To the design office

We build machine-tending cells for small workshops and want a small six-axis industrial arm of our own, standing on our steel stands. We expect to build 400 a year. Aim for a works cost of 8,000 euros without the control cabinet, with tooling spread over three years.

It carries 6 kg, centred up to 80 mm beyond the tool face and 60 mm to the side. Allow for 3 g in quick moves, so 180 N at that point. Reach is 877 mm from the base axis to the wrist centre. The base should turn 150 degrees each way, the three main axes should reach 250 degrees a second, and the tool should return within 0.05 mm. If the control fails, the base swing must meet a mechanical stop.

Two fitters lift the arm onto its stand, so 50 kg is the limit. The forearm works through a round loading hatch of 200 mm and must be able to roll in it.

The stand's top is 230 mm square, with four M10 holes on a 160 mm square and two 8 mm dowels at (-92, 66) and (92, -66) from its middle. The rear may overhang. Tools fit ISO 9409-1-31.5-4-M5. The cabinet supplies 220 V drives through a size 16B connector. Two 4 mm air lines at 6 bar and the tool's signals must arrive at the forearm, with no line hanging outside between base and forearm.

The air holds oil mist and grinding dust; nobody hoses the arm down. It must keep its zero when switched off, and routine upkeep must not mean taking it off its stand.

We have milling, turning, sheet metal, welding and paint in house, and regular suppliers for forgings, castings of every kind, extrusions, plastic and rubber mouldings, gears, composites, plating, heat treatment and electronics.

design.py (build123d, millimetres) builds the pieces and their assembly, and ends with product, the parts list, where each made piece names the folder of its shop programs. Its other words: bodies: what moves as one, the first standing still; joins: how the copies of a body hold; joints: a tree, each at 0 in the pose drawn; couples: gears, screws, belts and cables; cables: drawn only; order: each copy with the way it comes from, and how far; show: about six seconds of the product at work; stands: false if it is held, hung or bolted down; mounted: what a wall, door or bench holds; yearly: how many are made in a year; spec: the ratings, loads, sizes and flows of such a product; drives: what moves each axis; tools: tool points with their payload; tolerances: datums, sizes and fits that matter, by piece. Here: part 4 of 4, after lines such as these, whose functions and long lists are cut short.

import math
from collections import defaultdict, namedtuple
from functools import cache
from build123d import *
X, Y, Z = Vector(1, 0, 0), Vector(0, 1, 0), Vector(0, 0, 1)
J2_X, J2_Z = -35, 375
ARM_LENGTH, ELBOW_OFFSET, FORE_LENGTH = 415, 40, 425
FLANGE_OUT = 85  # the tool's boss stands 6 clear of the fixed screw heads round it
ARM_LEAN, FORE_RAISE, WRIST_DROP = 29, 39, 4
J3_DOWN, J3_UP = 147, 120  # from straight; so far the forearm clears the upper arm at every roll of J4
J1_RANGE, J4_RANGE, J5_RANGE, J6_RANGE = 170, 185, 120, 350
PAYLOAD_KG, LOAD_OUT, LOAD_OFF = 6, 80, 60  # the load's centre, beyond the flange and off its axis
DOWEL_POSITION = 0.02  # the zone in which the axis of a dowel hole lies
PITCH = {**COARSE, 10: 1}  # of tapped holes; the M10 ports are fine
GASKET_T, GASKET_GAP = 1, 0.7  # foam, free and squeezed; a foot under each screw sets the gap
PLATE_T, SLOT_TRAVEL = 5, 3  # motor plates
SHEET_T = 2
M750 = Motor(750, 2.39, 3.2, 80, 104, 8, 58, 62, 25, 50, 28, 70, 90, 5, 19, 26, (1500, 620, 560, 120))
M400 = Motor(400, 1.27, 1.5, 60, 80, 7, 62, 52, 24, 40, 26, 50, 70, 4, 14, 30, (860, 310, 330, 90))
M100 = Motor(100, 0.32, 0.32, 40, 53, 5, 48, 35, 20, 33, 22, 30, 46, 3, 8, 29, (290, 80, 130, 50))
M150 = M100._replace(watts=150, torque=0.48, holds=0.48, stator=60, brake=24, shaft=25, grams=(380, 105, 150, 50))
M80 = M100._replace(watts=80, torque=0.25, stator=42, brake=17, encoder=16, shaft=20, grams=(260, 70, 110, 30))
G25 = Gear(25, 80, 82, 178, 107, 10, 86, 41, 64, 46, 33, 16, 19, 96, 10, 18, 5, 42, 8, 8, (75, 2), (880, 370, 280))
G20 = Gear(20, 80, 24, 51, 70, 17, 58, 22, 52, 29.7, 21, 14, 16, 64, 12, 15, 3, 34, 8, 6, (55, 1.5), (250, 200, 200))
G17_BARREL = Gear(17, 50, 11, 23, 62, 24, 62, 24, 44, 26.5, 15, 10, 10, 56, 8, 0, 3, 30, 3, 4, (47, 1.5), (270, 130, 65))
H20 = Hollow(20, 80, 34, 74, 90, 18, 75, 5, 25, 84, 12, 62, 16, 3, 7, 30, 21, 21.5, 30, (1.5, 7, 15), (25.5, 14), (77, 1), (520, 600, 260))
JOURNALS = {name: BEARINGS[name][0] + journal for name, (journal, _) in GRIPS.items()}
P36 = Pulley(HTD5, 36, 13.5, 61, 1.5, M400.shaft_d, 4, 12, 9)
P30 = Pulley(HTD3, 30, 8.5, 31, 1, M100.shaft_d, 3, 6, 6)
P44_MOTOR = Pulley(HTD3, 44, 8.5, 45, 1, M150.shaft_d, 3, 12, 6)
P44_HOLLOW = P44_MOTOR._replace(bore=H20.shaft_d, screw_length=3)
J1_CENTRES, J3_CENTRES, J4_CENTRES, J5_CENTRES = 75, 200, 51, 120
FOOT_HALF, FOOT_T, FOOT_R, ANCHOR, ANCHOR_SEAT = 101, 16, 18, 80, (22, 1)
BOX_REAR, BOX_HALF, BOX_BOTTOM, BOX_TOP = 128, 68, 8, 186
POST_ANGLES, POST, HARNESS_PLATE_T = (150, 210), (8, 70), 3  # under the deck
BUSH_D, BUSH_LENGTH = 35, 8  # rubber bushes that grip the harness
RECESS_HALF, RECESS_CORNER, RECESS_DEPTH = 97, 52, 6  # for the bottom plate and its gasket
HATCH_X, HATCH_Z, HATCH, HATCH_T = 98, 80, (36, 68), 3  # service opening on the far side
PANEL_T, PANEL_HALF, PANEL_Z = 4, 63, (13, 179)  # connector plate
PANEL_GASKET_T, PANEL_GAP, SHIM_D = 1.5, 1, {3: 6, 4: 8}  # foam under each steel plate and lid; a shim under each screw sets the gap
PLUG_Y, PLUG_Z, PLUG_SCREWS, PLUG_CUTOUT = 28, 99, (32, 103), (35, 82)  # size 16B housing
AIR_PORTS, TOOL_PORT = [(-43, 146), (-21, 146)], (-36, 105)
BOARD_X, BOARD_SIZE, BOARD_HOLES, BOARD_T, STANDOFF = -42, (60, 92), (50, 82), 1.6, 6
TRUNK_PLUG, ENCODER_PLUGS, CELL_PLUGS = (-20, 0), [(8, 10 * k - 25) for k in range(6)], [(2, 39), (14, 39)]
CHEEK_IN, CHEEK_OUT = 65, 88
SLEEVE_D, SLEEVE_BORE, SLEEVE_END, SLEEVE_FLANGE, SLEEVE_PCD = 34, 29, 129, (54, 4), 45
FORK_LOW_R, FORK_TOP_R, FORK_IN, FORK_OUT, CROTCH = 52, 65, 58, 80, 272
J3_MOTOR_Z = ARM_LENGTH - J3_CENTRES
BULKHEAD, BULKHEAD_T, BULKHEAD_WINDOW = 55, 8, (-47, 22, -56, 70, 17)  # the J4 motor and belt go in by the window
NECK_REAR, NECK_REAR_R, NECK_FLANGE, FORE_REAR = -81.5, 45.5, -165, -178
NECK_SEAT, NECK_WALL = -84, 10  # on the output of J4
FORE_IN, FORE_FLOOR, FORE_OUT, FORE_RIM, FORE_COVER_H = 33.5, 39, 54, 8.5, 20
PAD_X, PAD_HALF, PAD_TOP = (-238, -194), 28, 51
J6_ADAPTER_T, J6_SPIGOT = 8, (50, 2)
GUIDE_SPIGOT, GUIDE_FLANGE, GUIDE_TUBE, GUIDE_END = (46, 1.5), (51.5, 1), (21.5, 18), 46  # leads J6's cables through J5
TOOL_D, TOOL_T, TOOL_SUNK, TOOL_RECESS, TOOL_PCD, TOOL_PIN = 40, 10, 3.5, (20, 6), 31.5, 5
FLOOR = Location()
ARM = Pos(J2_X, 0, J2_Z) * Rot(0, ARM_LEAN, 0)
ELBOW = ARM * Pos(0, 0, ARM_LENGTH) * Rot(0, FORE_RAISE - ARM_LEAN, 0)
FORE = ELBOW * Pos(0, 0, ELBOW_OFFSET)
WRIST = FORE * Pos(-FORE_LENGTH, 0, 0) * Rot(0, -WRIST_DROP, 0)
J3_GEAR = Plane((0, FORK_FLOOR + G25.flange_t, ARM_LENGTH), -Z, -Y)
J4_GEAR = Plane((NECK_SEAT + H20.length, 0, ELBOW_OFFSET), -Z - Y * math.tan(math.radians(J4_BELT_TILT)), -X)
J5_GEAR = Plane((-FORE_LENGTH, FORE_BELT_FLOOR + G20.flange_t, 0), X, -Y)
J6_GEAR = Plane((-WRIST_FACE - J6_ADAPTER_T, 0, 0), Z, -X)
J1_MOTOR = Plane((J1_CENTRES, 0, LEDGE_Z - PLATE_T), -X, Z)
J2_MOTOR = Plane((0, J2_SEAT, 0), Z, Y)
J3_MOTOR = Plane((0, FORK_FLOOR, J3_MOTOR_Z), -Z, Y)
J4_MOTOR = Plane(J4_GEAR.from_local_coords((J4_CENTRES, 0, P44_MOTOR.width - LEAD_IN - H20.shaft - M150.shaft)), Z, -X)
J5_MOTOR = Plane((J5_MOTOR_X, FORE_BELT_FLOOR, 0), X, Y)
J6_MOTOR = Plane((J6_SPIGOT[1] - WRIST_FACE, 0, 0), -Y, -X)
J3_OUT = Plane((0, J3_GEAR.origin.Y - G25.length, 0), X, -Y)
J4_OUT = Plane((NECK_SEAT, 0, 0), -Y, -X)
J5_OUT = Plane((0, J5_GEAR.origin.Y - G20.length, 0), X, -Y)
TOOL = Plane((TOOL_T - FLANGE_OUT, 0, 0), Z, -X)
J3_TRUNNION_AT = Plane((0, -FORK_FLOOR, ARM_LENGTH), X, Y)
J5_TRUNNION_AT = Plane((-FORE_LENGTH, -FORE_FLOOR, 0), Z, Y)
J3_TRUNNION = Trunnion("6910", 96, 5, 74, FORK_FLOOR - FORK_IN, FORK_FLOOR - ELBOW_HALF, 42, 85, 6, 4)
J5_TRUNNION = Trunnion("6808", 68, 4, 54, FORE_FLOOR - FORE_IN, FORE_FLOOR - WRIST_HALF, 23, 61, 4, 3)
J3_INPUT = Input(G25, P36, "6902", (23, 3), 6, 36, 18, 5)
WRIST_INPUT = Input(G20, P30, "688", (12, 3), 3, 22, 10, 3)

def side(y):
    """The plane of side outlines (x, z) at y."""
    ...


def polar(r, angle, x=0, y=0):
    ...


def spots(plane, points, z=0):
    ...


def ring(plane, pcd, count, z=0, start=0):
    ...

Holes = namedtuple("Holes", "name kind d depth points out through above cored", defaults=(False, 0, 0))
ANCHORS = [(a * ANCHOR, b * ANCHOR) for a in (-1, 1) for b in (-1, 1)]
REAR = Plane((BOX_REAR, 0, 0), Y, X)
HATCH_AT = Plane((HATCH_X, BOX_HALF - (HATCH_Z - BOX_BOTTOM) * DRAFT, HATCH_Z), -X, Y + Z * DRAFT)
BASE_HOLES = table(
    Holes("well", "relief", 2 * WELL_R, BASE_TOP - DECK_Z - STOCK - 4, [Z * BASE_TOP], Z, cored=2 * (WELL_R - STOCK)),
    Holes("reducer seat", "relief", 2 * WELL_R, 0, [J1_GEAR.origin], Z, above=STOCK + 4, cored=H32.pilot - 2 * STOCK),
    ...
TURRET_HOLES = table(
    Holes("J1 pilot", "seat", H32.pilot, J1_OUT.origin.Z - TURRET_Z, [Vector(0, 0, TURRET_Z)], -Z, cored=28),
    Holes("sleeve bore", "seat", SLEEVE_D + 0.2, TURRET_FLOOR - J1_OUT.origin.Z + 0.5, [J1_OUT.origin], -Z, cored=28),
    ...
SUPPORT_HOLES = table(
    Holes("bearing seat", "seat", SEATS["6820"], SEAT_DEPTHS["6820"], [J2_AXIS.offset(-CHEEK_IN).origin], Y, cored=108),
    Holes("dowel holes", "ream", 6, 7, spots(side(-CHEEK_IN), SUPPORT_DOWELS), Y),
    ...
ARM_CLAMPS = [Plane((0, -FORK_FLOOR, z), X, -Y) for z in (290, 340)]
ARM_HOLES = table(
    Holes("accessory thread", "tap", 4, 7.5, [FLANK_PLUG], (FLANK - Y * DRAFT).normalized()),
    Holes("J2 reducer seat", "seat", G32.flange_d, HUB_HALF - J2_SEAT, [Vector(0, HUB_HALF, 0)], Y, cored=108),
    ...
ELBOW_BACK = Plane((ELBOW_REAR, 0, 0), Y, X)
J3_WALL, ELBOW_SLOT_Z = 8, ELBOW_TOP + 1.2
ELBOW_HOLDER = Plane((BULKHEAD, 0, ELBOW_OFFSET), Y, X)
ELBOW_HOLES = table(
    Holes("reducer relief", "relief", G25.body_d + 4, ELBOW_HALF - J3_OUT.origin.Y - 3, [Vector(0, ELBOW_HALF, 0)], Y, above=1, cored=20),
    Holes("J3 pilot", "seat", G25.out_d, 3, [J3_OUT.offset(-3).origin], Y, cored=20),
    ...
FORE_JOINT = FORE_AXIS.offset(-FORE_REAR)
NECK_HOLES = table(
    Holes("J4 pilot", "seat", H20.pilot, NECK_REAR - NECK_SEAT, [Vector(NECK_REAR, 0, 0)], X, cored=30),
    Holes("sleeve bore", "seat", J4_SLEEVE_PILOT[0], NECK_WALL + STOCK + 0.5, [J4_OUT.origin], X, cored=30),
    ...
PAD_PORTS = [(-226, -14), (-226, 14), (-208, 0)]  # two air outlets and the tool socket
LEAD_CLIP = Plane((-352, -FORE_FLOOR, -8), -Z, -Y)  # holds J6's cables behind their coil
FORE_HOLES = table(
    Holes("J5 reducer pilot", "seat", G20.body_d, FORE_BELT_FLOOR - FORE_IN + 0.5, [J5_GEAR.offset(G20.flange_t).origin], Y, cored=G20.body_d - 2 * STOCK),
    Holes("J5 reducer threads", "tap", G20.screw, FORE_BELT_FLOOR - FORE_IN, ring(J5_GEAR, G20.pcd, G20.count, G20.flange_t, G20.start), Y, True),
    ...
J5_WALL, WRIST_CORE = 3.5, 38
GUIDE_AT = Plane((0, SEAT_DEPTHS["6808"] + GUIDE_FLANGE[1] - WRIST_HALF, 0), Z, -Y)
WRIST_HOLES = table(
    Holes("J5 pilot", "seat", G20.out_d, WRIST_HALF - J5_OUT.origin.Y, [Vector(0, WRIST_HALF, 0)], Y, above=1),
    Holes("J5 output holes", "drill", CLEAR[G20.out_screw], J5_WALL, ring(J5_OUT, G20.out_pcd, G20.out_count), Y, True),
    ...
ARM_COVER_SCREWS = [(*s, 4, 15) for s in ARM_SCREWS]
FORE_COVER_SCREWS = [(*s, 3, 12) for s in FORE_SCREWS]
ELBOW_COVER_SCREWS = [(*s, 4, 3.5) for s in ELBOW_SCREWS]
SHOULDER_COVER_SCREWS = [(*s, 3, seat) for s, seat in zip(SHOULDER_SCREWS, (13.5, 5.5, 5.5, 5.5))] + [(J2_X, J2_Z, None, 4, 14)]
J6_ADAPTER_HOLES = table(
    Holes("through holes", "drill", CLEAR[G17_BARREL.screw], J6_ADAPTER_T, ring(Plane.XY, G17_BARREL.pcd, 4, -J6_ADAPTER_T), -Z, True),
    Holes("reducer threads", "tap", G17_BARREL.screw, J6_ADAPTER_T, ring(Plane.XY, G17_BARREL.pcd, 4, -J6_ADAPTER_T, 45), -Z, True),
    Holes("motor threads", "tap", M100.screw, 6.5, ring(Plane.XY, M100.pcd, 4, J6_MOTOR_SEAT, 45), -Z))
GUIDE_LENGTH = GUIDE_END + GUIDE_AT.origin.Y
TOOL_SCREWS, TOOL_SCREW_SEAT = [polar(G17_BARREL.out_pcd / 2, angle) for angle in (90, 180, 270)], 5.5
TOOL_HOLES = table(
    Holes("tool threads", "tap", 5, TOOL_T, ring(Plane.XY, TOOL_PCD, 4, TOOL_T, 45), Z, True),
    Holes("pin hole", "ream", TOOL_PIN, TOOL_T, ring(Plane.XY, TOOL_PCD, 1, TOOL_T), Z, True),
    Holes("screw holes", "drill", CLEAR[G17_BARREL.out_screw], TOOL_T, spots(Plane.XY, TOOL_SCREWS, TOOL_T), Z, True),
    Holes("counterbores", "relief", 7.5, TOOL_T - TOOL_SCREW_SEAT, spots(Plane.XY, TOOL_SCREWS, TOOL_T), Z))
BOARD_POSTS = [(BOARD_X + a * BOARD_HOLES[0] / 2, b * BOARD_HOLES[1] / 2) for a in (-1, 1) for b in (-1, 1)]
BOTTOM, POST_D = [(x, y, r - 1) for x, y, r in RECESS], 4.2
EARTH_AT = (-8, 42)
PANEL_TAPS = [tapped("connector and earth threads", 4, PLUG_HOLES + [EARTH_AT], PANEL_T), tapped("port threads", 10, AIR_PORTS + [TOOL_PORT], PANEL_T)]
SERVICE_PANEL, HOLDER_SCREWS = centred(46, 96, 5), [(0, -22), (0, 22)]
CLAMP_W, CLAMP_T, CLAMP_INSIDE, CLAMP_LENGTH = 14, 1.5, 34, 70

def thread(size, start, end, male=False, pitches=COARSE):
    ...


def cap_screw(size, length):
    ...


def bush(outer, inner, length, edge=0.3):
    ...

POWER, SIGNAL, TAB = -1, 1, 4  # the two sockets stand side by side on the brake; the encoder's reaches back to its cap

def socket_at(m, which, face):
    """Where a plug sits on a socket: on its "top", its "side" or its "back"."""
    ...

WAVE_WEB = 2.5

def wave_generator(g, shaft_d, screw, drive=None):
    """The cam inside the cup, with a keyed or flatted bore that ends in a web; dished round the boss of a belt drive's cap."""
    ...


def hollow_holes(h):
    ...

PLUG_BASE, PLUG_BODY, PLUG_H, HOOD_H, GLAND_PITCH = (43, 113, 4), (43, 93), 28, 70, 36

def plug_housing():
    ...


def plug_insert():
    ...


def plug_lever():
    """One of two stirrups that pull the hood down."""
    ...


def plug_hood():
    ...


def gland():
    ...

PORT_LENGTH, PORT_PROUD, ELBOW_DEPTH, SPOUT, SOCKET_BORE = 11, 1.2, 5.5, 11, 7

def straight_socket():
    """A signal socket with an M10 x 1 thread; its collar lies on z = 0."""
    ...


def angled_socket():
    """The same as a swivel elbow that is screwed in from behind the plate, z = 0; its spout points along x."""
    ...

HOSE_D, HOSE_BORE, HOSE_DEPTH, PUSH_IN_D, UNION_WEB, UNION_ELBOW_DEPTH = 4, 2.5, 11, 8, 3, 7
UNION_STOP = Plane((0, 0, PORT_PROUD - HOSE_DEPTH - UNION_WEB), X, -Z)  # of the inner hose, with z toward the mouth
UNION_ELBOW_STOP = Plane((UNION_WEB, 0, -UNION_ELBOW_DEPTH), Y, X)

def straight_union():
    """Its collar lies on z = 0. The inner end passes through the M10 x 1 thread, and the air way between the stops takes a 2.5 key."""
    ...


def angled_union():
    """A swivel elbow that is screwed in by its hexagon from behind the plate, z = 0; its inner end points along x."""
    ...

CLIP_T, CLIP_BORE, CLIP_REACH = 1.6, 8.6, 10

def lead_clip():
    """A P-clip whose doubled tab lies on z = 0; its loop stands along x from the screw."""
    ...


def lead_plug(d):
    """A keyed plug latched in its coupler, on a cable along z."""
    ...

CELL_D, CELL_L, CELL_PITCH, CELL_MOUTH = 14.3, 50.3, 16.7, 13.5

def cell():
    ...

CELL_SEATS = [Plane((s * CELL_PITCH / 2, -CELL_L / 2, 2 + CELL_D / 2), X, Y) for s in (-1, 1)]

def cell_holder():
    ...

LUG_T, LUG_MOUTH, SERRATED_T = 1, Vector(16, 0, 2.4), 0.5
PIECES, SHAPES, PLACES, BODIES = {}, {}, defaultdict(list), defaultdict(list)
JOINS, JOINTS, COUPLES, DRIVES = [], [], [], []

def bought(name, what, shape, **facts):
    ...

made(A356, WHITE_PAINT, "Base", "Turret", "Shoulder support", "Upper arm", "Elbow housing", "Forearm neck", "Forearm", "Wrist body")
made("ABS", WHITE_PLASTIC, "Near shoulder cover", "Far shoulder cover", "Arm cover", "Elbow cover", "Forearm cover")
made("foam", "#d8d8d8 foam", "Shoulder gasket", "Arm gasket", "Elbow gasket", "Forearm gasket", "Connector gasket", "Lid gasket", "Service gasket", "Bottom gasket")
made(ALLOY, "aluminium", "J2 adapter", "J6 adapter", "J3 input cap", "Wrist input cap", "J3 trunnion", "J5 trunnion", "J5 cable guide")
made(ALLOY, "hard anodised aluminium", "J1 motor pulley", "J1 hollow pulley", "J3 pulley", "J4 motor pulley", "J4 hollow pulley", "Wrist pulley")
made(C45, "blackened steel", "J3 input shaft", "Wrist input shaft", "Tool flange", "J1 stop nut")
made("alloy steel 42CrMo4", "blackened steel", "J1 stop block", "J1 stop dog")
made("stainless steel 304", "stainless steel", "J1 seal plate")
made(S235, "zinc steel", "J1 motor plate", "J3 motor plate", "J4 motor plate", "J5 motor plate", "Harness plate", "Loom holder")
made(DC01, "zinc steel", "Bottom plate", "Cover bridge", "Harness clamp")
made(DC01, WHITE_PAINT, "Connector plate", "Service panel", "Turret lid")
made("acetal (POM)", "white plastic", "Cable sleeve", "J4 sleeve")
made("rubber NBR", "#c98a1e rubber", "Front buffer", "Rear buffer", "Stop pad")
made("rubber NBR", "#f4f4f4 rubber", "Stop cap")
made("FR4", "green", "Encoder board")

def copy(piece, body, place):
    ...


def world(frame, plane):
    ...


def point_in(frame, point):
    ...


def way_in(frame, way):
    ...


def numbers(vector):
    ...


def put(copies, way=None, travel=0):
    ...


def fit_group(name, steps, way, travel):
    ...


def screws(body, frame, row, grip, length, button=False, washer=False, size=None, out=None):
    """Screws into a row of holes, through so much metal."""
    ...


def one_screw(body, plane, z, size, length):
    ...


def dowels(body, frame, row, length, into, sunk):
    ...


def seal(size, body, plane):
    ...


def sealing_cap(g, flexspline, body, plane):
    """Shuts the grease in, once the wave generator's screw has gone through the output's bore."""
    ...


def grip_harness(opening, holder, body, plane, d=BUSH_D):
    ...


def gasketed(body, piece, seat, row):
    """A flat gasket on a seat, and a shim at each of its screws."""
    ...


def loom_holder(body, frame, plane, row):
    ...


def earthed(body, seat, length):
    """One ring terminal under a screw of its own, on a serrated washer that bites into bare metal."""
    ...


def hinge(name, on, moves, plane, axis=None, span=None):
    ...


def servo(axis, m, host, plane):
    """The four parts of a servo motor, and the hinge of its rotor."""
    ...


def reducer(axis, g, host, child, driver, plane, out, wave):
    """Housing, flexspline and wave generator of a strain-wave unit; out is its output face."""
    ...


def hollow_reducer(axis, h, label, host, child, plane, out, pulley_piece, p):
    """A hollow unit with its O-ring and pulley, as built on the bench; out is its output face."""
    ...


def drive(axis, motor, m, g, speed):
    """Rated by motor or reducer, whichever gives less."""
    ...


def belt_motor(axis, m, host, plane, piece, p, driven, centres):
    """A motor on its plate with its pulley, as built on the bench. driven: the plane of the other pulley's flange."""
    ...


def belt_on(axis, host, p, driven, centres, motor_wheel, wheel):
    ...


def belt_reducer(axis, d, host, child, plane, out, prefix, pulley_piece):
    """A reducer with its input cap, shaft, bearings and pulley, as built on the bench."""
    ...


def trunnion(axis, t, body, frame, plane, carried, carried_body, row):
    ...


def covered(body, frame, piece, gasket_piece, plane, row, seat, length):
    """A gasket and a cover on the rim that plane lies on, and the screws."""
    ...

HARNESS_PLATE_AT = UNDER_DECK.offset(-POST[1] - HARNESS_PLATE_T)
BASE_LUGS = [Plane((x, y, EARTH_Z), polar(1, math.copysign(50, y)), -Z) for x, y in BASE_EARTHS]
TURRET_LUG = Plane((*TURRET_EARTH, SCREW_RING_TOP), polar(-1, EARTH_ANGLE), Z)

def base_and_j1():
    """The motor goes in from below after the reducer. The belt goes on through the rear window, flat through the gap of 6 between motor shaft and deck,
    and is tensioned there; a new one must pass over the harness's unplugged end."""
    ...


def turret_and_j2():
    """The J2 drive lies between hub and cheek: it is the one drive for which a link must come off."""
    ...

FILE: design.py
def elbow_and_j3():
    gear, up = world(ARM, J3_GEAR), way_in(ARM, Z)
    elbow, down = copy("Elbow housing", "elbow", ELBOW), 90 + ARM_LEAN - FORE_RAISE
    hinge("J3", "arm", "elbow", gear, Y, [down - J3_DOWN, down + J3_UP])
    wheel, driven, gear_steps = belt_reducer("J3", J3_INPUT, "arm", "elbow", gear, world(ELBOW, J3_OUT), "J3", "J3 pulley")
    motor, motor_wheel, motor_steps = belt_motor("J3", M400, "arm", world(ARM, J3_MOTOR), "J3 pulley", P36, driven, J3_CENTRES)
    drive("J3", motor, M400, G25, 360)
    return [put(elbow, up, 150), *fit_group("J3 reducer", gear_steps, Y, 50), screws("arm", ARM, ARM_HOLES["J3 reducer threads"], G25.flange_t + J3_INPUT.cap_t, 25),
            screws("elbow", ELBOW, ELBOW_HOLES["J3 output holes"], J3_WALL, 20, button=True, size=G25.out_screw, out=-Y),
            *trunnion("J3", J3_TRUNNION, "arm", ARM, J3_TRUNNION_AT, elbow, "elbow", ARM_HOLES["trunnion threads"]),
            *fit_group("J3 motor", motor_steps, Y, 135), screws("arm", ARM, ARM_HOLES["motor plate threads"], PLATE_T, 12, washer=True),
            belt_on("J3", "arm", P36, driven, J3_CENTRES, motor_wheel, wheel),
            put([copy("Harness clamp", "arm", world(ARM, seat)) for seat in ARM_CLAMPS], -Y, 20), screws("arm", ARM, ARM_HOLES["clamp threads"], CLAMP_T, 8),
            *[screws("arm", ARM, ARM_HOLES[name], 0, 6, button=True) for name in ("accessory thread", "plug threads")]]


def forearm_and_j4():
    """The reducer goes into the nose. From behind, the belt is hung on its pulley; the motor's pulley enters the loop with its open end, and the plate is pushed down to tension it."""
    gear, out, ahead = world(ELBOW, J4_GEAR), world(FORE, J4_OUT), way_in(FORE, -X)
    hinge("J4", "elbow", "forearm", gear, span=[-J4_RANGE, J4_RANGE])
    wheel, driven, gear_steps = hollow_reducer("J4", H20, "Size 20 hollow reducer", "elbow", "forearm", gear, out, "J4 hollow pulley", P44_HOLLOW)
    motor, motor_wheel, motor_steps = belt_motor("J4", M150, "elbow", world(ELBOW, J4_MOTOR), "J4 motor pulley", P44_MOTOR, driven, J4_CENTRES)
    drive("J4", motor, M150, H20, 381)
    neck, forearm = copy("Forearm neck", "forearm", FORE), copy("Forearm", "forearm", FORE)
    flange_screws = screws("forearm", FORE, FORE_HOLES["neck threads"], NECK_FLANGE - FORE_REAR, 20)["put"]
    return [*fit_group("J4 reducer", gear_steps, ahead, 50), screws("elbow", ELBOW, ELBOW_HOLES["J4 reducer threads"], H20.flange_t, 25),
            *fit_group("J4 motor", motor_steps, -ahead, 125), screws("elbow", ELBOW, ELBOW_HOLES["motor plate threads"], PLATE_T, 12, washer=True),
            belt_on("J4", "elbow", P44_MOTOR, driven, J4_CENTRES, motor_wheel, wheel), *loom_holder("elbow", ELBOW, ELBOW_HOLDER, ELBOW_HOLES["holder threads"]),
            put(neck, ahead, 15), screws("forearm", out.offset(-H20.length).location, hollow_holes(H20), NECK_WALL, 16),
            put(copy("J4 sleeve", "forearm", out.offset(NECK_WALL)), ahead, 150), screws("forearm", FORE, NECK_HOLES["sleeve threads"], SLEEVE_FLANGE[1], 10),
            dowels("forearm", FORE, NECK_HOLES["dowel holes"], 10, neck, 5),
            *fit_group("forearm", [put(forearm), *loom_holder("forearm", FORE, FORE_JOINT.offset(-HARNESS_PLATE_T), FORE_HOLES["holder threads"])], ahead, 15),
            *[{"put": [screw], "path": [numbers(-22 * ahead), numbers(way_in(FORE, Vector(0, y, z)))]} for screw, (_, y, z) in zip(flange_screws, FORE_HOLES["neck threads"].points)]]


def flange_and_j6():
    gear, tool, g = world(WRIST, J6_GEAR), world(WRIST, TOOL), G17_BARREL
    z = gear.z_dir
    hinge("J6", "wrist", "flange", gear, span=[-J6_RANGE, J6_RANGE])
    seat = world(WRIST, J6_MOTOR)
    motor = servo("J6", M80, "wrist", seat)
    parts = reducer("J6", g, "wrist", "flange", "J6 rotor", Plane(gear.origin, seat.x_dir, z), gear.offset(g.length), lambda: wave_generator(g, M80.shaft_d, M80.screw))
    drive("J6", motor, M80, g, 615)
    pin = TOOL_HOLES["pin hole"]._replace(points=ring(Plane.XY, TOOL_PCD, 1))
    # The dowel is pressed in before the wave generator closes the cup, so that an anvil backs the output
    gear_steps = [put(parts[:2]), dowels("flange", tool.location, pin, 8, parts[1], 5), put(parts[2], -z, 15)]
    steps = [put(copy("J6 adapter", "wrist", gear)), put(motor, -z, 25), screws("wrist", gear.location, J6_ADAPTER_HOLES["motor threads"], M80.flange_t, 10),
             put(seal(g.seal, "wrist", gear), z, 15), *fit_group("J6 reducer", gear_steps, z, 15), one_screw("J6 rotor", gear, g.tip + WAVE_WEB, M80.screw, 8), sealing_cap(g, parts[1], "flange", gear),
             screws("wrist", gear.location, J6_ADAPTER_HOLES["reducer threads"], J6_ADAPTER_T + g.flange_t, 30, out=Z)]
    return [*fit_group("J6 drive", steps, z, 110), screws("wrist", WRIST, WRIST_HOLES["J6 reducer threads"], J6_ADAPTER_T + g.flange_t, 40),
            put(copy("Tool flange", "flange", tool), z, 15),
            screws("flange", tool.location, TOOL_HOLES["screw holes"], TOOL_SCREW_SEAT - TOOL_T, 12, size=g.out_screw)]

def wrist_and_j5():
    """The J6 drive goes in leads first. They come out of the wrist's open side, and guide and trunnion are threaded over them."""
    gear, guide_at = world(FORE, J5_GEAR), world(WRIST, GUIDE_AT)
    wrist, guide = copy("Wrist body", "wrist", WRIST), copy("J5 cable guide", "wrist", guide_at)
    JOINS.append([guide, wrist, "glue"])  # retaining compound
    hinge("J5", "forearm", "wrist", gear, Y, [WRIST_DROP - J5_RANGE, WRIST_DROP + J5_RANGE])
    wheel, driven, gear_steps = belt_reducer("J5", WRIST_INPUT, "forearm", "wrist", gear, world(WRIST, J5_OUT), "Wrist", "Wrist pulley")
    motor, motor_wheel, motor_steps = belt_motor("J5", M100, "forearm", world(FORE, J5_MOTOR), "Wrist pulley", P30, driven, J5_CENTRES)
    drive("J5", motor, M100, G20, 388)
    clip = bought("Lead clip", "cushioned P-clip for 8 to 9 mm", lead_clip, material="PA6", finish="black plastic")
    return [*fit_group("wrist", [put(wrist), *[screws("wrist", WRIST, WRIST_HOLES[f"accessory thread {k}"], 0, 6, button=True) for k in (1, 2)]], way_in(FORE, -X), 110),
            *fit_group("J5 reducer", gear_steps, Y, 35), screws("forearm", FORE, FORE_HOLES["J5 reducer threads"], G20.flange_t + WRIST_INPUT.cap_t, 25),
            screws("wrist", WRIST, WRIST_HOLES["J5 output holes"], J5_WALL, 10, button=True, size=G20.out_screw, out=-Y),
            *flange_and_j6(), put(guide, -Y, 40),
            *trunnion("J5", J5_TRUNNION, "forearm", FORE, J5_TRUNNION_AT, wrist, "wrist", FORE_HOLES["trunnion threads"]),
            grip_harness((8.4, 4.2), guide, "wrist", guide_at.offset(GUIDE_LENGTH), GUIDE_TUBE[1]),
            put(copy(clip, "forearm", world(FORE, LEAD_CLIP)), -Y, 20), screws("forearm", FORE, FORE_HOLES["clip thread"], CLIP_T, 6, button=True),
            *fit_group("J5 motor", motor_steps, Y, 115), screws("forearm", FORE, FORE_HOLES["motor plate threads"], PLATE_T, 10, washer=True),
            belt_on("J5", "forearm", P30, driven, J5_CENTRES, motor_wheel, wheel)]


BOTTOM_AT = Plane.XY.offset(RECESS_DEPTH - PANEL_GAP - SHEET_T)
BOARD_AT = Plane((BOARD_X, 0, RECESS_DEPTH - PANEL_GAP + STANDOFF))
PANEL_AT = REAR.offset(PANEL_GAP)
PANEL_LUG = Plane(PANEL_AT.from_local_coords((*EARTH_AT, 0)), Y, -X)
INLET_SWIVEL = 3  # leads the hoses past the tool's socket
AIR_INLETS = [Plane(p, -Z.rotate(Axis.X, -INLET_SWIVEL), X) for p in spots(PANEL_AT, AIR_PORTS)]
PLUG_AT = Plane(PANEL_AT.from_local_coords((PLUG_Y, PLUG_Z, PANEL_T)), Y, X)
HOLDER_AT = Plane(HATCH_AT.offset(PANEL_GAP).origin, -HATCH_AT.x_dir, -HATCH_AT.z_dir)


def ports(body, planes, angled=False):
    """Two air couplings and the tool's socket. The couplings' threads carry no air; they get thread locker."""
    form, union, jack, end, travel = ("Angled", angled_union, angled_socket, PANEL_T + PORT_PROUD, 15) if angled else ("Straight", straight_union, straight_socket, -PORT_LENGTH, 30)
    facts = {"material": "brass C360", "threads": [thread(10, (0, 0, 0), (0, 0, end), True, PITCH)]}
    air = bought(f"{form} air coupling", f"{form.lower()} bulkhead union M10 x 1, push-in with collet and seal at both ends, for {HOSE_D} mm hose, 10 bar", union, finish="nickel", **facts)
    socket = bought(f"{form} tool socket", f"{form.lower()} panel socket M10 x 1, 8 poles, 30 V 1.5 A", jack, finish="black plastic", **facts)
    return put([copy(piece, body, plane) for piece, plane in zip((air, air, socket), planes)], planes[0].z_dir * (-1 if angled else 1), travel)


def electrics():
    bottom = copy("Bottom plate", "base", BOTTOM_AT)
    standoff = bought("Standoff", f"STANDOFF M3x{STANDOFF + SHEET_T}", lambda: bush(POST_D, 3, STANDOFF + SHEET_T, 0.05))
    posts = [copy(standoff, "base", Pos(*point)) for point in spots(BOTTOM_AT, BOARD_POSTS)]
    JOINS.extend([p, bottom, "press"] for p in posts)
    board_steps = [put(bottom), put(posts, Z, 5), put(copy("Encoder board", "base", BOARD_AT), Z, 10),
                   screws("base", FLOOR, Holes("", "tap", 3, 0, spots(Plane.XY, BOARD_POSTS, BOARD_AT.origin.Z), Z), BOARD_T, 6, button=True)]

    holder = copy(bought("Cell holder", "cell holder 2 x AA with separate leads", cell_holder, material="PP", finish="black plastic"), "base", HOLDER_AT)
    cells = [copy(bought("Backup cell", "lithium cell ER14505, 3.6 V 2.4 Ah, not rechargeable", cell, grams=19, material="stainless steel 304", finish="#1f6fc4 plastic"),
                  "base", world(HOLDER_AT.location, seat)) for seat in CELL_SEATS]
    JOINS.extend([c, holder, "snap"] for c in cells)
    cell_steps = [put(copy("Service panel", "base", HATCH_AT.offset(PANEL_GAP))), put(holder, HOLDER_AT.z_dir, 5),
                  screws("base", HOLDER_AT.location, Holes("", "tap", 3, 0, spots(Plane.XY, HOLDER_SCREWS), Z), 2, 5, button=True), put(cells, HOLDER_AT.z_dir, 15)]

    unit = "industrial connector set size 16B, 400 V 16 A: bulkhead housing with two locking levers, modular insert, hood with two glands"
    # The levers swing on the housing and the hood pulls off; here the set is latched and its two leads to the cabinet are left out
    die_cast = {"material": "aluminium A380", "finish": "#5d6070 paint"}
    housing = [copy(bought("Connector housing", unit, plug_housing, grams=130, **die_cast), "base", PLUG_AT),
               copy(bought("Connector insert", unit, plug_insert, grams=90, material="PC V0", finish="#c8c2ae plastic"), "base", PLUG_AT)]
    plug = [copy(bought("Connector hood", unit, plug_hood, grams=190, **die_cast), "base", PLUG_AT),
            *[copy(bought("Connector lever", unit, plug_lever, grams=20, material="stainless steel 304", finish="#6f7c90 paint"), "base", PLUG_AT.location * Rot(0, 0, a)) for a in (0, 180)],
            *[copy(bought("Connector gland", unit, gland, grams=35, material="brass C360", finish="nickel"), "base", PLUG_AT.location * Pos(0, s * GLAND_PITCH / 2, PLUG_H + HOOD_H)) for s in (-1, 1)]]
    panel_steps = [put(copy("Connector plate", "base", PANEL_AT)), put(housing, X, 5),
                   screws("base", PANEL_AT.location, PANEL_TAPS[0]._replace(points=PANEL_TAPS[0].points[:4]), PLUG_BASE[2], 8),
                   ports("base", [*AIR_INLETS, Plane(PANEL_AT.from_local_coords((*TOOL_PORT, 0)), -Z, X)], angled=True), *earthed("base", PANEL_LUG, 5)]
    return [ports("forearm", [world(FORE, Plane(p)) for p in FORE_HOLES["tool ports"].points]),
            *gasketed("base", "Bottom gasket", Plane(Z * RECESS_DEPTH, X, -Z), BASE_HOLES["bottom plate threads"]),
            *fit_group("board", board_steps, -Z, 25), screws("base", FLOOR, BASE_HOLES["bottom plate threads"], PANEL_GAP + SHEET_T, 8, button=True),
            *gasketed("base", "Service gasket", HATCH_AT, BASE_HOLES["service panel threads"]),
            *fit_group("cells", cell_steps, HATCH_AT.z_dir, 25), screws("base", FLOOR, BASE_HOLES["service panel threads"], PANEL_GAP + HATCH_T, 10, button=True),
            *gasketed("base", "Connector gasket", REAR, BASE_HOLES["connector plate threads"]),
            *fit_group("connector", panel_steps, X, 20), screws("base", FLOOR, BASE_HOLES["connector plate threads"], PANEL_GAP + PANEL_T, 12, button=True), put(plug, X, 35)]


def covers():
    steps = []
    # The near centre screw ends 3.7 short of the J2 encoder, which turns behind it
    for way, piece, row, centre_screw in ((-1, "Near shoulder cover", SUPPORT_HOLES["cover threads"], 8), (1, "Far shoulder cover", TURRET_HOLES["cover threads"], 16)):
        rim = Plane((0, way * CHEEK_OUT, 0), -way * X, way * Y)
        steps += [put(copy("Shoulder gasket", "turret", side(way * (CHEEK_OUT + GASKET_GAP / 2) + GASKET_T / 2)), way * Y, 20), put(copy(piece, "turret", rim.offset(GASKET_GAP)), way * Y, 25)]
        steps += [screws("turret", FLOOR, row._replace(points=spots(side(way * CHEEK_OUT), [(x, z)])), GASKET_GAP + seat, centre_screw if size == 4 else 20 if seat > 10 else 12, size=size)
                  for x, z, _, size, seat in SHOULDER_COVER_SCREWS]
    for way, name in ((-1, "near"), (1, "far")):
        steps += covered("arm", ARM, "Arm cover", "Arm gasket", Plane((0, way * FORK_OUT, 0), -way * X, way * Y), ARM_HOLES[f"{name} cover threads"], ARM_COVER_SCREWS[0][4], 25)
        steps += covered("forearm", FORE, "Forearm cover", "Forearm gasket", Plane((0, way * FORE_OUT, 0), X, way * Y), FORE_HOLES[f"{name} cover threads"], FORE_COVER_SCREWS[0][4], 20)
    return steps + covered("elbow", ELBOW, "Elbow cover", "Elbow gasket", ELBOW_BACK, ELBOW_HOLES["cover threads"], ELBOW_COVER_SCREWS[0][4], 12)


def anchors():
    """Four M10 x 35 bolts into the stand. They come in from the sides, under the shoulder."""
    seat, washer_t = FOOT_T - ANCHOR_SEAT[1], 2
    grip = seat + washer_t
    washer = bought("Washer M10", "ISO7089 M10", lambda: bush(20, 10.5, washer_t, 0.1))
    # The stand is left out, and with it the 18 of each bolt that lie in it
    bolt = bought("Anchor bolt", "M10 socket cap screw, class 12.9, zinc flake coated, drawn down to the floor", lambda: cap_screw(10, grip), material="bolt steel 23MnB4", finish="zinc steel",
                  threads=[thread(10, (0, 0, 0), (0, 0, -grip), True)])
    return [{"put": [copy(piece, "base", Pos(x, y, z))], "path": [[0, 0, lift], [0, y, 0]]} for piece, z, lift in ((washer, seat, 8), (bolt, grip, 36)) for x, y in ANCHORS]


ORDER = [*base_and_j1(), *turret_and_j2(), *elbow_and_j3(), *forearm_and_j4(), *wrist_and_j5(), *electrics()]


# ================================================================ harness
# The controller stands in a cabinet of its own; all rails come from it, fused there, through the connector at the base.
#   Motor power: 0 to 220 V three-phase from one servo amplifier a motor. J1, J2 4.5 A, 13.5 A peak (3 x 0.75 mm2);
#     J3 2.8 A, 8.4 A peak (3 x 0.5 mm2); J4 1.6 A, 4.8 A peak; J5 1.1 A, 3.3 A peak; J6 0.9 A, 2.7 A peak (3 x 0.25 mm2).
#     Each cable's earth core is 0.75 mm2 and earths motor and link, with 0.05 ohm as far as the wrist.
#   Brakes: 24 V, 2.2 A in all, from each amplifier's brake output, by a pair in the motor's power cable. They close without current.
#   Encoders: 5 V, 0.7 A in all, and one RS-485 pair each, by the trunk cable to the encoder board and on by six encoder cables.
#   Backup: 3.6 V, 0.6 mA, from two cells, each through a fuse and a diode on the board, so that one can be changed at a time.
#   Tool: 24 V, 1.5 A and six signal wires, and two air hoses for 6 bar, from the connector plate to the forearm.
#   Earth: from the connector's earth contacts to lugs on the connector plate and the base, and from the base on to the turret, which has no motor.
#   Stop: the buttons on cabinet and pendant take the torque off all amplifiers in two channels and drop the brakes.
# The motors of J1 and J5 are plugged at their sockets. Those of J2, J3, J4 and J6 lie too deep for that: they come with flying leads,
# which go in ahead of them and end in keyed plugs under the near covers.
# The harness is threaded lead by lead as the links go on, before its clamps, bushes and covers are closed. Its other plugs, ties and
# greased braided sleeves aren't drawn, and the order leaves it out
# A way is a list of corners, (body, point); a cable rounds each corner with a radius of three diameters.
FRAMES = {"base": FLOOR, "turret": FLOOR, "arm": ARM, "elbow": ELBOW, "forearm": FORE, "wrist": WRIST}
CABLES, PLUG_STEPS, LANE = [], [], 4.3


def on(body, *points):
    return [(body, point_in(FRAMES[body], Vector(point))) for point in points]


def beside(way, x, y):
    """The way of one cable in a loom that starts upward, x and y from the loom's middle."""
    offset, corners = Vector(x, y, 0), []
    legs = [(b - a).normalized() for (_, a), (_, b) in zip(way, way[1:])]
    for (body, point), before, after in zip(way, legs[:1] + legs, legs + legs[-1:]):
        mitre = (before + after).normalized()
        corners.append((body, point + offset - before * (offset.dot(mitre) / before.dot(mitre))))
        offset -= mitre * (2 * offset.dot(mitre))
    return corners


def cable(d, finish, way):
    legs = [(b - a).normalized() for (_, a), (_, b) in zip(way, way[1:])]
    through = [(*way[0], legs[0])]
    for (body, corner), before, after in zip(way[1:], legs, legs[1:]):
        turn = math.radians(before.get_angle(after))
        reach, sag = 3 * d * math.tan(turn / 2), 3 * d * (1 / math.cos(turn / 2) - 1)
        middle = [(body, corner + (after - before).normalized() * sag, (before + after).normalized())] if turn > 1 else []
        through += [(body, corner - before * reach, before), *middle, (body, corner + after * reach, after)] if turn > 0.1 else [(body, corner, after)]
    through.append((*way[-1], legs[-1]))
    CABLES.append({"d": d, "finish": finish, "through": [[body, [round(c, 1) for c in point], [round(c, 3) for c in heading]] for body, point, heading in through]})


def plug_in(body, m, plane, which, face, lead):
    """The last straight of a way, into a motor's socket."""
    end = socket_at(m, which, face)
    return on(body, plane.from_local_coords(end + {"top": X, "side": Y * which, "back": -Z}[face] * lead), plane.from_local_coords(end))


def plugged(d, way, leg, along):
    """Puts a plug on a leg of a way, so far along it."""
    (body, start), (_, end) = way[leg], way[leg + 1]
    heading = (end - start).normalized()
    piece = bought(f"Lead plug {d}", f"keyed in-line plug and coupler with latch, for a cable of {d}, 250 V {15 if d > 4 else 5} A", lambda: lead_plug(d), material="PA6 V0", finish="black plastic")
    at = start + heading * along
    PLUG_STEPS.append((at.Y, put(copy(piece, body, Plane(at, z_dir=heading)), -Y, 70)))
    return way


def about_j5(body, y, *points):
    """Corners about J5: radius, degrees from the rear, and y from that given."""
    return on(body, *[(x - FORE_LENGTH * (body == "forearm"), y + more, z) for r, angle, more in points for x, z in [polar(r, angle)]])


def about_j2(body, *points):
    """Corners about J2: radius, degrees from upright toward the rear, y."""
    return [(body, Vector(J2_X + r * math.sin(math.radians(angle)), y, J2_Z + r * math.cos(math.radians(angle)))) for r, angle, y in points]


def up_to_shoulder(x, r, angle, depth):
    """Through the harness plate and the J1 sleeve, across the turret, under the near cover and into the J2 journal."""
    return (on("base", (x, 0, HARNESS_PLATE_AT.origin.Z - 9), (x, 0, SLEEVE_END)) + on("turret", (x, 0, 250), (x, -81, 250), (x, -81, 294), (x, -90, 312))
            + about_j2("turret", (r, angle, -90), (r, angle, -depth)))


# Two looms share the way to the upper arm; each lies in a slack turn round the J2 motor.
# In the elbow the wrist's loom lies still, as far as the bush behind the bulkhead. From there half a turn of J4 lays its outer lines 3.5 degrees aslant.
WRIST_LOOM = (up_to_shoulder(7, 38, 150, 62) + about_j2("turret", (60, 160, -42), (61, 205, -32), (61, 250, -32)) + on("arm", (-60, -32, -12), (-49, -22, 46))
              + on("arm", (28, -34, 165), (28, -34, J3_MOTOR_Z - 3), (28, -74, J3_MOTOR_Z - 3), (8, -74, 272), (8, -74, 348), (7, -86, 374), (7, -86, ARM_LENGTH + 5))
              + on("elbow", (6, -34, 6), (34, -34, ELBOW_OFFSET), (78, -34, ELBOW_OFFSET), (78, 0, ELBOW_OFFSET), (BULKHEAD - BUSH_LENGTH, 0, ELBOW_OFFSET))
              + on("forearm", (FORE_REAR + BUSH_LENGTH, 0, 0), (-185, 0, 0)))
ARM_LOOM, OUTER_ARM_LANE = [up_to_shoulder(-7, r, angle, 64) + about_j2("turret", (r + 12, angle + 17, -48), (57, 240, -47), (59, 270, -47)) + on("arm", (-58, -46, 2), (-50, -43, 34))
                            for r, angle in ((36.7, 184), (40.5, 194))]
INSERT_X, CHANNEL_Y, DROP = BOX_REAR + PANEL_GAP + PANEL_T + 8, 45, 39
# Leads that end on the connector plate, the service panel or the board lie in service loops in the column, below the J1 belt,
# so that each plate comes 80 off for a hand to reach its plugs
WALL_LOOP = -10, 84  # x, y: motor power on the far side, tool lines on the near side
FLOOR_LOOP = [(0, 8), (44, 8), (44, 34)]  # x, z: encoders
CELL_LOOP = [(55, 52), (20, 80), (-45, 72), (-66, 46)]  # x, y
J1_POWER_LOOP = [(x, CHANNEL_Y, 10) for x in (78, 16)]
EARTH_LOOP = [(25, CHANNEL_Y, 117), (15, CHANNEL_Y, 62), (-25, CHANNEL_Y, 62)]
TRUNK_LOOP = [(20, 70, 110), (-50, 62, 110), (-82, 24, 100)]
ORANGE, GREEN, BLUE, GREY, EARTH = "#d9731a rubber", "#2f8a3c rubber", "#2d6fd0 plastic", "#707070 rubber", "#9fc030 rubber"


def past_j1_motor(z):
    return on("base", (INSERT_X, 36, z), (120, 36, z), (104, CHANNEL_Y, z), (78, CHANNEL_Y, z), (34, CHANNEL_Y + 9, z - DROP))


def along_wall(way, z):
    return on("base", (WALL_LOOP[0], way * WALL_LOOP[1], z))


def from_lug(body, plane, lead):
    return on(body, *[plane.from_local_coords(LUG_MOUTH + X * length + Z * SERRATED_T) for length in (0, lead)])


def from_board(plug, z):
    return on("base", *[BOARD_AT.from_local_coords((*plug, h)) for h in (BOARD_T, z - BOARD_AT.origin.Z)])


def harness():
    wrist_lanes = [(0, 0)] + [polar(LANE, 30 + 60 * k) for k in range(6)]
    j5_power, air_1, tool, air_2, j5_signal, j6_power, j6_signal = [beside(WRIST_LOOM, *lane) for lane in wrist_lanes]
    j2_power, j3_power, j4_power, j2_signal, j4_signal = [beside(ARM_LOOM, *lane) for lane in ((-3.2, -2.6), (2.6, -2.6), (0, 1.6), (-4.2, 2.6), (4.2, 2.6))]
    j3_signal = beside(OUTER_ARM_LANE, 7, -0.6)

    def rising(loom, z):
        """Joins the loom from below, at a height where it passes the other leads."""
        return on("base", (2.5 * loom[0][1].X, 4 * loom[0][1].Y, z)) + loom

    def from_connector(z, loom, rise):
        return past_j1_motor(z) + along_wall(1, z - DROP) + rising(loom, rise)

    def to_j2(d, loom, window, approach, which, lead):
        """Leaves the loom across the turret, so that its plug lies free behind the window."""
        x, y, _ = loom[4][1]
        way = loom[:3] + on("turret", (window[0], y, window[1]), (x, y, 276)) + loom[4:]
        return plugged(d, way, 2, 48) + on("arm", approach) + plug_in("arm", M750, J2_MOTOR, which, "top", lead)

    def to_j3(d, x, z, which, lead):
        """Comes out into the near tray and turns back through the opening, where its plug lies."""
        way = on("arm", (x, -41, 140), (x, -41, z), (x, J3_MOTOR.from_local_coords(socket_at(M400, which, "back")).Y - lead, z)) + plug_in("arm", M400, J3_MOTOR, which, "back", lead)
        return plugged(d, way, 3, 3 * d + 15)

    def to_j4(s, plug_at, which):
        way = on("arm", (s - 28, -34, 160), (s - 28, -34, J3_MOTOR_Z - 3), (s - 28, plug_at[1], J3_MOTOR_Z - 3), (*plug_at, 258), (s - 8, -74, 279), (s - 8, -74, 348), (s - 9, -86, 374),
                 (s - 9, -86, ARM_LENGTH + 6 - s))
        return plugged(4, way, 2, 27) + on("elbow", (s - 10, -46, 5 - s), (s - 10, -7 - 2 * s, 25)) + plug_in("elbow", M150, J4_MOTOR, which, "top", 15)

    def to_j6(which, plug_y):
        """From the clip, one loose turn about J5 takes its swing; from the guide's bush on, the lead turns with the motor."""
        s, (clip_x, clip_y, clip_z) = 2.1 * which, LEAD_CLIP.from_local_coords((CLIP_REACH, 0, CLIP_BORE / 2 + 1))
        way = on("forearm", (-222, -8, 2 * s), (-245, plug_y, -22), (-305, plug_y, -22), (clip_x + 14, clip_y - s, clip_z), (clip_x - 14, clip_y - s, clip_z))
        return (plugged(4, way, 1, 32) + about_j5("forearm", -s, (33, -50, -52), (30, -120, -52), (29, -180, -54), (30, -240, -56))
                + about_j5("wrist", -s, (30, 60, -58), (30, 0, -60), (35, -45, -63), (27.5, -90, -63)) + on("wrist", (0, -63 - s, s), (0, -35, s)) + plug_in("wrist", M80, J6_MOTOR, which, "top", 6))

    def to_pad(loom, low, rise, port, end):
        """Passes the J1 motor on the near side, and ends in a port of the forearm's pad."""
        return on("base", (108, -44, low), (40, -44, low)) + along_wall(-1, low) + rising(loom, rise) + on("forearm", (*port, 4), (*port, PAD_TOP + end))

    cable(6, ORANGE, past_j1_motor(63)[:4] + on("base", *J1_POWER_LOOP) + plug_in("base", M750, J1_MOTOR, POWER, "side", CHANNEL_Y - 16))
    cable(6, ORANGE, from_connector(79, to_j2(6, j2_power, (-27, 237), (-47, -40, 76), POWER, 36), 34))
    cable(5, ORANGE, from_connector(86, j3_power, 38) + on("arm", (-36, -34, 84)) + to_j3(5, -33, 204, POWER, 67))
    cable(4, ORANGE, from_connector(91, j4_power, 44) + to_j4(2.2, (-17, -85), POWER))
    cable(4, ORANGE, from_connector(96, j5_power, 48) + plug_in("forearm", M100, J5_MOTOR, POWER, "top", 25))
    cable(4, ORANGE, from_connector(101, j6_power, 18) + to_j6(POWER, -44))

    plugs = [from_board(plug, 52) + on("base", *[(x, plug[1], z) for x, z in FLOOR_LOOP]) for plug in ENCODER_PLUGS]
    cable(7, GREEN, past_j1_motor(110)[:4] + on("base", *TRUNK_LOOP) + from_board(TRUNK_PLUG, 56)[::-1])
    cable(4, GREEN, plugs[0] + on("base", (20, -36, 33), (20, -36, 60)) + plug_in("base", M750, J1_MOTOR, SIGNAL, "top", 15))
    cable(4, GREEN, plugs[1] + rising(to_j2(4, j2_signal, (-32, 255), (-44, -44, 68), SIGNAL, 44), 34))
    cable(4, GREEN, plugs[2] + rising(j3_signal, 40) + on("arm", (-34, -28, 84)) + to_j3(4, -28, 198, SIGNAL, 57))
    cable(4, GREEN, plugs[3] + rising(j4_signal, 32) + to_j4(-2.2, (-32, -74), SIGNAL))
    cable(4, GREEN, plugs[4] + rising(j5_signal, 44) + plug_in("forearm", M100, J5_MOTOR, SIGNAL, "top", 25))
    cable(4, GREEN, plugs[5] + rising(j6_signal, 50) + to_j6(SIGNAL, -57))

    # Each hose is pushed home to the stops of both its unions
    for loom, inlet, outlet, low, rise in zip((air_1, air_2), AIR_INLETS, PAD_PORTS, (60, 55), (42, 22)):
        stop = world(inlet.location, UNION_ELBOW_STOP)
        cable(HOSE_D, BLUE, on("base", stop.origin, stop.offset(stop.origin.Z - low - 18).origin) + to_pad(loom, low, rise, outlet, UNION_STOP.origin.Z))
    spout_x, (y, z), low = PANEL_AT.origin.X - ELBOW_DEPTH, TOOL_PORT, 50
    cable(4, GREY, on("base", (spout_x, y, z - SPOUT), (spout_x, y - 3, low + 18)) + to_pad(tool, low, 16, PAD_PORTS[2], -PORT_LENGTH))
    for plug, s in zip(CELL_PLUGS, (1, -1)):
        start, low = HOLDER_AT.from_local_coords((s * CELL_PITCH / 2, -30, 7)), 33 - 2 * s
        cable(2.5, "#b02020 rubber", on("base", start, (start.X, 52, low), *spots(Plane.XY, CELL_LOOP, low)) + from_board(plug, low)[::-1])
    cable(3, EARTH, on("base", (INSERT_X, 22, 67), (121, 22, 67)) + from_lug("base", PANEL_LUG, 14)[::-1])
    cable(3, EARTH, past_j1_motor(117)[:4] + on("base", *EARTH_LOOP, (-44, 30, 126)) + from_lug("base", BASE_LUGS[0], 16)[::-1])
    cable(3, EARTH, from_lug("base", BASE_LUGS[1], 16) + on("base", (-45, -24, 100), (-24, 10.5, 100), (0, 10.5, 100), (0, 10.5, SLEEVE_END))
          + on("turret", (0, 10.5, 262), (12, 28, 262)) + from_lug("turret", TURRET_LUG, 11)[::-1])


harness()
ORDER += [*[step for _, step in sorted(PLUG_STEPS, key=lambda item: -item[0])], *covers(), *anchors()]  # the deepest plug first
LOAD_AT = numbers(point_in(WRIST, (-FLANGE_OUT - LOAD_OUT, LOAD_OFF, 0)))


def dowel_holes(row):
    return {"features": [{"at": numbers(point - row.out * (row.depth / 2)), "size": "H7", "position": DOWEL_POSITION} for point in row.points]}


def ground_journal(drive):
    """k5, about its middle as drawn; plunge ground, so that no lead pumps grease under the seal's lip."""
    return {"features": [{"at": [JOURNALS[drive.bearing] / 2, 0, 0], "size": "js5", "ra": 0.4}]}


TOLERANCES = {"Turret": dowel_holes(TURRET_HOLES["support dowels"]), "Shoulder support": dowel_holes(SUPPORT_HOLES["dowel holes"]),
              "Forearm neck": dowel_holes(NECK_HOLES["dowel holes"]), "Forearm": dowel_holes(FORE_HOLES["neck dowels"]),
              "J3 input shaft": ground_journal(J3_INPUT), "Wrist input shaft": ground_journal(WRIST_INPUT)}


def copies(piece):
    shape = SHAPES[piece]()
    return [place * shape for place in PLACES[piece]]


if __name__ == "__main__":
    assembly = Compound(children=[
        *copies("Base"),  # Base
        *copies("Turret"),  # Turret
        *copies("Shoulder support"),  # Shoulder support
        *copies("Upper arm"),  # Upper arm
        *copies("Elbow housing"),  # Elbow housing
        *copies("Forearm neck"),  # Forearm neck
        *copies("Forearm"),  # Forearm

        *copies("Wrist body"),  # Wrist body
        *copies("Near shoulder cover"),  # Near shoulder cover
        *copies("Far shoulder cover"),  # Far shoulder cover
        *copies("Arm cover"),  # Arm cover
        *copies("Elbow cover"),  # Elbow cover
        *copies("Forearm cover"),  # Forearm cover
        *copies("Shoulder gasket"),  # Shoulder gasket
        *copies("Arm gasket"),  # Arm gasket
        *copies("Elbow gasket"),  # Elbow gasket
        *copies("Forearm gasket"),  # Forearm gasket
        *copies("Connector gasket"),  # Connector gasket
        *copies("Lid gasket"),  # Lid gasket
        *copies("Service gasket"),  # Service gasket
        *copies("Bottom gasket"),  # Bottom gasket
        *copies("J2 adapter"),  # J2 adapter
        *copies("J6 adapter"),  # J6 adapter
        *copies("J3 input cap"),  # J3 input cap
        *copies("Wrist input cap"),  # Wrist input cap
        *copies("J3 trunnion"),  # J3 trunnion
        *copies("J5 trunnion"),  # J5 trunnion
        *copies("J5 cable guide"),  # J5 cable guide
        *copies("J1 motor pulley"),  # J1 motor pulley
        *copies("J1 hollow pulley"),  # J1 hollow pulley
        *copies("J3 pulley"),  # J3 pulley
        *copies("J4 motor pulley"),  # J4 motor pulley
        *copies("J4 hollow pulley"),  # J4 hollow pulley
        *copies("Wrist pulley"),  # Wrist pulley
        *copies("J3 input shaft"),  # J3 input shaft
        *copies("Wrist input shaft"),  # Wrist input shaft
        *copies("Tool flange"),  # Tool flange
        *copies("J1 stop nut"),  # J1 stop nut
        *copies("J1 stop block"),  # J1 stop block
        *copies("J1 stop dog"),  # J1 stop dog
        *copies("J1 seal plate"),  # J1 seal plate
        *copies("J1 motor plate"),  # J1 motor plate
        *copies("J3 motor plate"),  # J3 motor plate
        *copies("J4 motor plate"),  # J4 motor plate
        *copies("J5 motor plate"),  # J5 motor plate
        *copies("Harness plate"),  # Harness plate
        *copies("Loom holder"),  # Loom holder
        *copies("Bottom plate"),  # Bottom plate
        *copies("Cover bridge"),  # Cover bridge
        *copies("Harness clamp"),  # Harness clamp
        *copies("Connector plate"),  # Connector plate
        *copies("Service panel"),  # Service panel
        *copies("Turret lid"),  # Turret lid
        *copies("Cable sleeve"),  # Cable sleeve
        *copies("J4 sleeve"),  # J4 sleeve
        *copies("Front buffer"),  # Front buffer
        *copies("Rear buffer"),  # Rear buffer
        *copies("Stop pad"),  # Stop pad
        *copies("Stop cap"),  # Stop cap
        *copies("Encoder board"),  # Encoder board
        *copies("Hollow reducer housing"),  # Hollow reducer housing
        *copies("Hollow reducer flexspline"),  # Hollow reducer flexspline
        *copies("Hollow reducer wave generator"),  # Hollow reducer wave generator
        *copies("Set screw M4x5"),  # Set screw M4x5
        *copies("Key 5x3x14"),  # Key 5x3x14
        *copies("O-ring 120x2"),  # O-ring 120x2
        *copies("750 W motor stator"),  # 750 W motor stator
        *copies("750 W motor rotor"),  # 750 W motor rotor
        *copies("750 W motor brake"),  # 750 W motor brake
        *copies("750 W motor encoder"),  # 750 W motor encoder
        *copies("Set screw M4x16"),  # Set screw M4x16
        *copies("Key 6x6x14"),  # Key 6x6x14
        *copies("Washer screw M5x14"),  # Washer screw M5x14
        *copies("J1 seal"),  # J1 seal
        *copies("Cap screw M5x35"),  # Cap screw M5x35
        *copies("Cap screw M8x25"),  # Cap screw M8x25
        *copies("Washer screw M5x16"),  # Washer screw M5x16
        *copies("J1 belt"),  # J1 belt
        *copies("Harness post"),  # Harness post
        *copies("Earth lug"),  # Earth lug
        *copies("Serrated washer"),  # Serrated washer
        *copies("Button screw M4x10"),  # Button screw M4x10
        *copies("Cable bush 28.5 x 14.5"),  # Cable bush 28.5 x 14.5
        *copies("Cap screw M5x12"),  # Cap screw M5x12
        *copies("Size 32 reducer housing"),  # Size 32 reducer housing
        *copies("Size 32 reducer flexspline"),  # Size 32 reducer flexspline
        *copies("Size 32 reducer wave generator"),  # Size 32 reducer wave generator
        *copies("Cap screw M5x14"),  # Cap screw M5x14
        *copies("O-ring 100x2"),  # O-ring 100x2
        *copies("Sealing cap 20"),  # Sealing cap 20
        *copies("Cap screw M6x30"),  # Cap screw M6x30
        *copies("Bearing 6820 inner ring"),  # Bearing 6820 inner ring
        *copies("Bearing 6820 outer ring"),  # Bearing 6820 outer ring
        *copies("Button screw M3x6"),  # Button screw M3x6
        *copies("Bridge spacer"),  # Bridge spacer
        *copies("Cap screw M5x25"),  # Cap screw M5x25
        *copies("Button screw M4x8"),  # Button screw M4x8
        *copies("Cap screw M3x12"),  # Cap screw M3x12
        *copies("Cap screw M5x16"),  # Cap screw M5x16
        *copies("Shim ring small"),  # Shim ring small
        *copies("Button screw M3x8"),  # Button screw M3x8
        *copies("Buffer sleeve"),  # Buffer sleeve
        *copies("Washer screw M4x16"),  # Washer screw M4x16
        *copies("Cap screw M10x20"),  # Cap screw M10x20
        *copies("Dowel 6x10"),  # Dowel 6x10
        *copies("Cap screw M6x20"),  # Cap screw M6x20
        *copies("Cap screw M4x8"),  # Cap screw M4x8
        *copies("Cap screw M3x16"),  # Cap screw M3x16
        *copies("Bearing 6902 inner ring"),  # Bearing 6902 inner ring
        *copies("Bearing 6902 outer ring"),  # Bearing 6902 outer ring
        *copies("Size 25 reducer housing"),  # Size 25 reducer housing
        *copies("Size 25 reducer flexspline"),  # Size 25 reducer flexspline
        *copies("Size 25 reducer wave generator"),  # Size 25 reducer wave generator
        *copies("Spacer 15"),  # Spacer 15
        *copies("Set screw M4x12"),  # Set screw M4x12
        *copies("Key 5x5x12"),  # Key 5x5x12
        *copies("Shaft seal 15"),  # Shaft seal 15
        *copies("O-ring 75x2"),  # O-ring 75x2
        *copies("Sealing cap 16"),  # Sealing cap 16
        *copies("400 W motor stator"),  # 400 W motor stator
        *copies("400 W motor rotor"),  # 400 W motor rotor
        *copies("400 W motor brake"),  # 400 W motor brake
        *copies("400 W motor encoder"),  # 400 W motor encoder
        *copies("Cap screw M4x12"),  # Cap screw M4x12
        *copies("Button screw M8x20"),  # Button screw M8x20
        *copies("Bearing 6910 inner ring"),  # Bearing 6910 inner ring
        *copies("Bearing 6910 outer ring"),  # Bearing 6910 outer ring
        *copies("Washer screw M4x12"),  # Washer screw M4x12
        *copies("J3 belt"),  # J3 belt
        *copies("Button screw M4x6"),  # Button screw M4x6
        *copies("Size 20 hollow reducer housing"),  # Size 20 hollow reducer housing
        *copies("Size 20 hollow reducer flexspline"),  # Size 20 hollow reducer flexspline
        *copies("Size 20 hollow reducer wave generator"),  # Size 20 hollow reducer wave generator
        *copies("Set screw M3x3"),  # Set screw M3x3
        *copies("Key 3x3x6"),  # Key 3x3x6
        *copies("O-ring 77x1"),  # O-ring 77x1
        *copies("150 W motor stator"),  # 150 W motor stator
        *copies("150 W motor rotor"),  # 150 W motor rotor
        *copies("150 W motor brake"),  # 150 W motor brake
        *copies("150 W motor encoder"),  # 150 W motor encoder
        *copies("Set screw M3x12"),  # Set screw M3x12
        *copies("Cap screw M3x10"),  # Cap screw M3x10
        *copies("Cap screw M4x20"),  # Cap screw M4x20
        *copies("Cap screw M3x25"),  # Cap screw M3x25
        *copies("J4 belt"),  # J4 belt
        *copies("Cap screw M4x10"),  # Cap screw M4x10
        *copies("Cable bush 12.5 x 12.5"),  # Cable bush 12.5 x 12.5
        *copies("Dowel 4x10"),  # Dowel 4x10
        *copies("Bearing 688 inner ring"),  # Bearing 688 inner ring
        *copies("Bearing 688 outer ring"),  # Bearing 688 outer ring
        *copies("Size 20 reducer housing"),  # Size 20 reducer housing
        *copies("Size 20 reducer flexspline"),  # Size 20 reducer flexspline
        *copies("Size 20 reducer wave generator"),  # Size 20 reducer wave generator
        *copies("Spacer 8"),  # Spacer 8
        *copies("Set screw M3x6"),  # Set screw M3x6
        *copies("Shaft seal 8"),  # Shaft seal 8
        *copies("O-ring 55x1.5"),  # O-ring 55x1.5
        *copies("Cap screw M3x8"),  # Cap screw M3x8
        *copies("Sealing cap 14"),  # Sealing cap 14
        *copies("100 W motor stator"),  # 100 W motor stator
        *copies("100 W motor rotor"),  # 100 W motor rotor
        *copies("100 W motor brake"),  # 100 W motor brake
        *copies("100 W motor encoder"),  # 100 W motor encoder
        *copies("Lead clip"),  # Lead clip
        *copies("Button screw M6x10"),  # Button screw M6x10
        *copies("80 W short motor stator"),  # 80 W short motor stator
        *copies("80 W short motor rotor"),  # 80 W short motor rotor
        *copies("80 W short motor brake"),  # 80 W short motor brake
        *copies("80 W short motor encoder"),  # 80 W short motor encoder
        *copies("Size 17 barrel reducer housing"),  # Size 17 barrel reducer housing
        *copies("Size 17 barrel reducer flexspline"),  # Size 17 barrel reducer flexspline
        *copies("Size 17 barrel reducer wave generator"),  # Size 17 barrel reducer wave generator
        *copies("O-ring 47x1.5"),  # O-ring 47x1.5
        *copies("Sealing cap 10"),  # Sealing cap 10
        *copies("Cap screw M3x30"),  # Cap screw M3x30
        *copies("Cap screw M3x40"),  # Cap screw M3x40
        *copies("Dowel 5x8"),  # Dowel 5x8
        *copies("Bearing 6808 inner ring"),  # Bearing 6808 inner ring
        *copies("Bearing 6808 outer ring"),  # Bearing 6808 outer ring
        *copies("Cable bush 8.4 x 4.2"),  # Cable bush 8.4 x 4.2
        *copies("Washer screw M3x10"),  # Washer screw M3x10
        *copies("J5 belt"),  # J5 belt
        *copies("Standoff"),  # Standoff
        *copies("Cell holder"),  # Cell holder
        *copies("Backup cell"),  # Backup cell
        *copies("Button screw M3x5"),  # Button screw M3x5
        *copies("Connector housing"),  # Connector housing
        *copies("Connector insert"),  # Connector insert
        *copies("Connector hood"),  # Connector hood
        *copies("Connector lever"),  # Connector lever
        *copies("Connector gland"),  # Connector gland
        *copies("Angled air coupling"),  # Angled air coupling
        *copies("Angled tool socket"),  # Angled tool socket
        *copies("Button screw M4x5"),  # Button screw M4x5
        *copies("Straight air coupling"),  # Straight air coupling
        *copies("Straight tool socket"),  # Straight tool socket
        *copies("Shim ring"),  # Shim ring
        *copies("Button screw M3x10"),  # Button screw M3x10
        *copies("Button screw M4x12"),  # Button screw M4x12
        *copies("Lead plug 6"),  # Lead plug 6
        *copies("Lead plug 5"),  # Lead plug 5
        *copies("Lead plug 4"),  # Lead plug 4
        *copies("Cap screw M3x20"),  # Cap screw M3x20
        *copies("Cap screw M4x16"),  # Cap screw M4x16
        *copies("Cap screw M4x25"),  # Cap screw M4x25
        *copies("Washer M10"),  # Washer M10
        *copies("Anchor bolt"),  # Anchor bolt
    ])

product = {
    "name": "Six-axis industrial arm, 6 kg, 877 mm",
    "yearly": 400,
    "pieces": PIECES,
    "bodies": dict(BODIES),
    "joins": JOINS,
    "joints": JOINTS,  # the controller keeps each range; beyond them J1 has a friction stop and J2 has buffers
    "couples": COUPLES,
    "drives": DRIVES,
    "tools": [{"on": "Tool flange-1", "at": LOAD_AT, "payload_kg": PAYLOAD_KG}],
    "cables": CABLES,
    "order": ORDER,
    "tolerances": TOLERANCES,
    "show": [{"move": {"J1": -40, "J2": -70, "J3": 12, "J5": -66}, "seconds": 1.3},
             {"move": {"J2": -84, "J3": 12, "J5": -52, "J6": 90}, "seconds": 0.7},
             {"move": {"J1": 20, "J2": -35, "J3": -10, "J4": 90, "J5": -40, "J6": 0}, "seconds": 1.1},
             {"move": {"J1": 135, "J2": -76, "J3": 5, "J4": 0, "J5": -53, "J6": -180}, "seconds": 1.5},
             {"move": {"J1": 0, "J2": 0, "J3": 0, "J4": 0, "J5": 0, "J6": 0}, "seconds": 1.6}],
    "stands": False,
    "mounted": ["Base-1", *[f"Anchor bolt-{k + 1}" for k in range(len(ANCHORS))]],  # with two dowels, which belong to the stand
    "spec": {"grams": 45000, "volts": 220, "mates": [["Tool flange-1", "PCD 31.5"], ["Base-1", "holes 160"]],
             # The payload at its furthest centre, at 3 g
             "loads": [{"on": "Tool flange-1", "newtons": 30 * PAYLOAD_KG, "way": [0, 0, -1], "at": LOAD_AT}]},
}
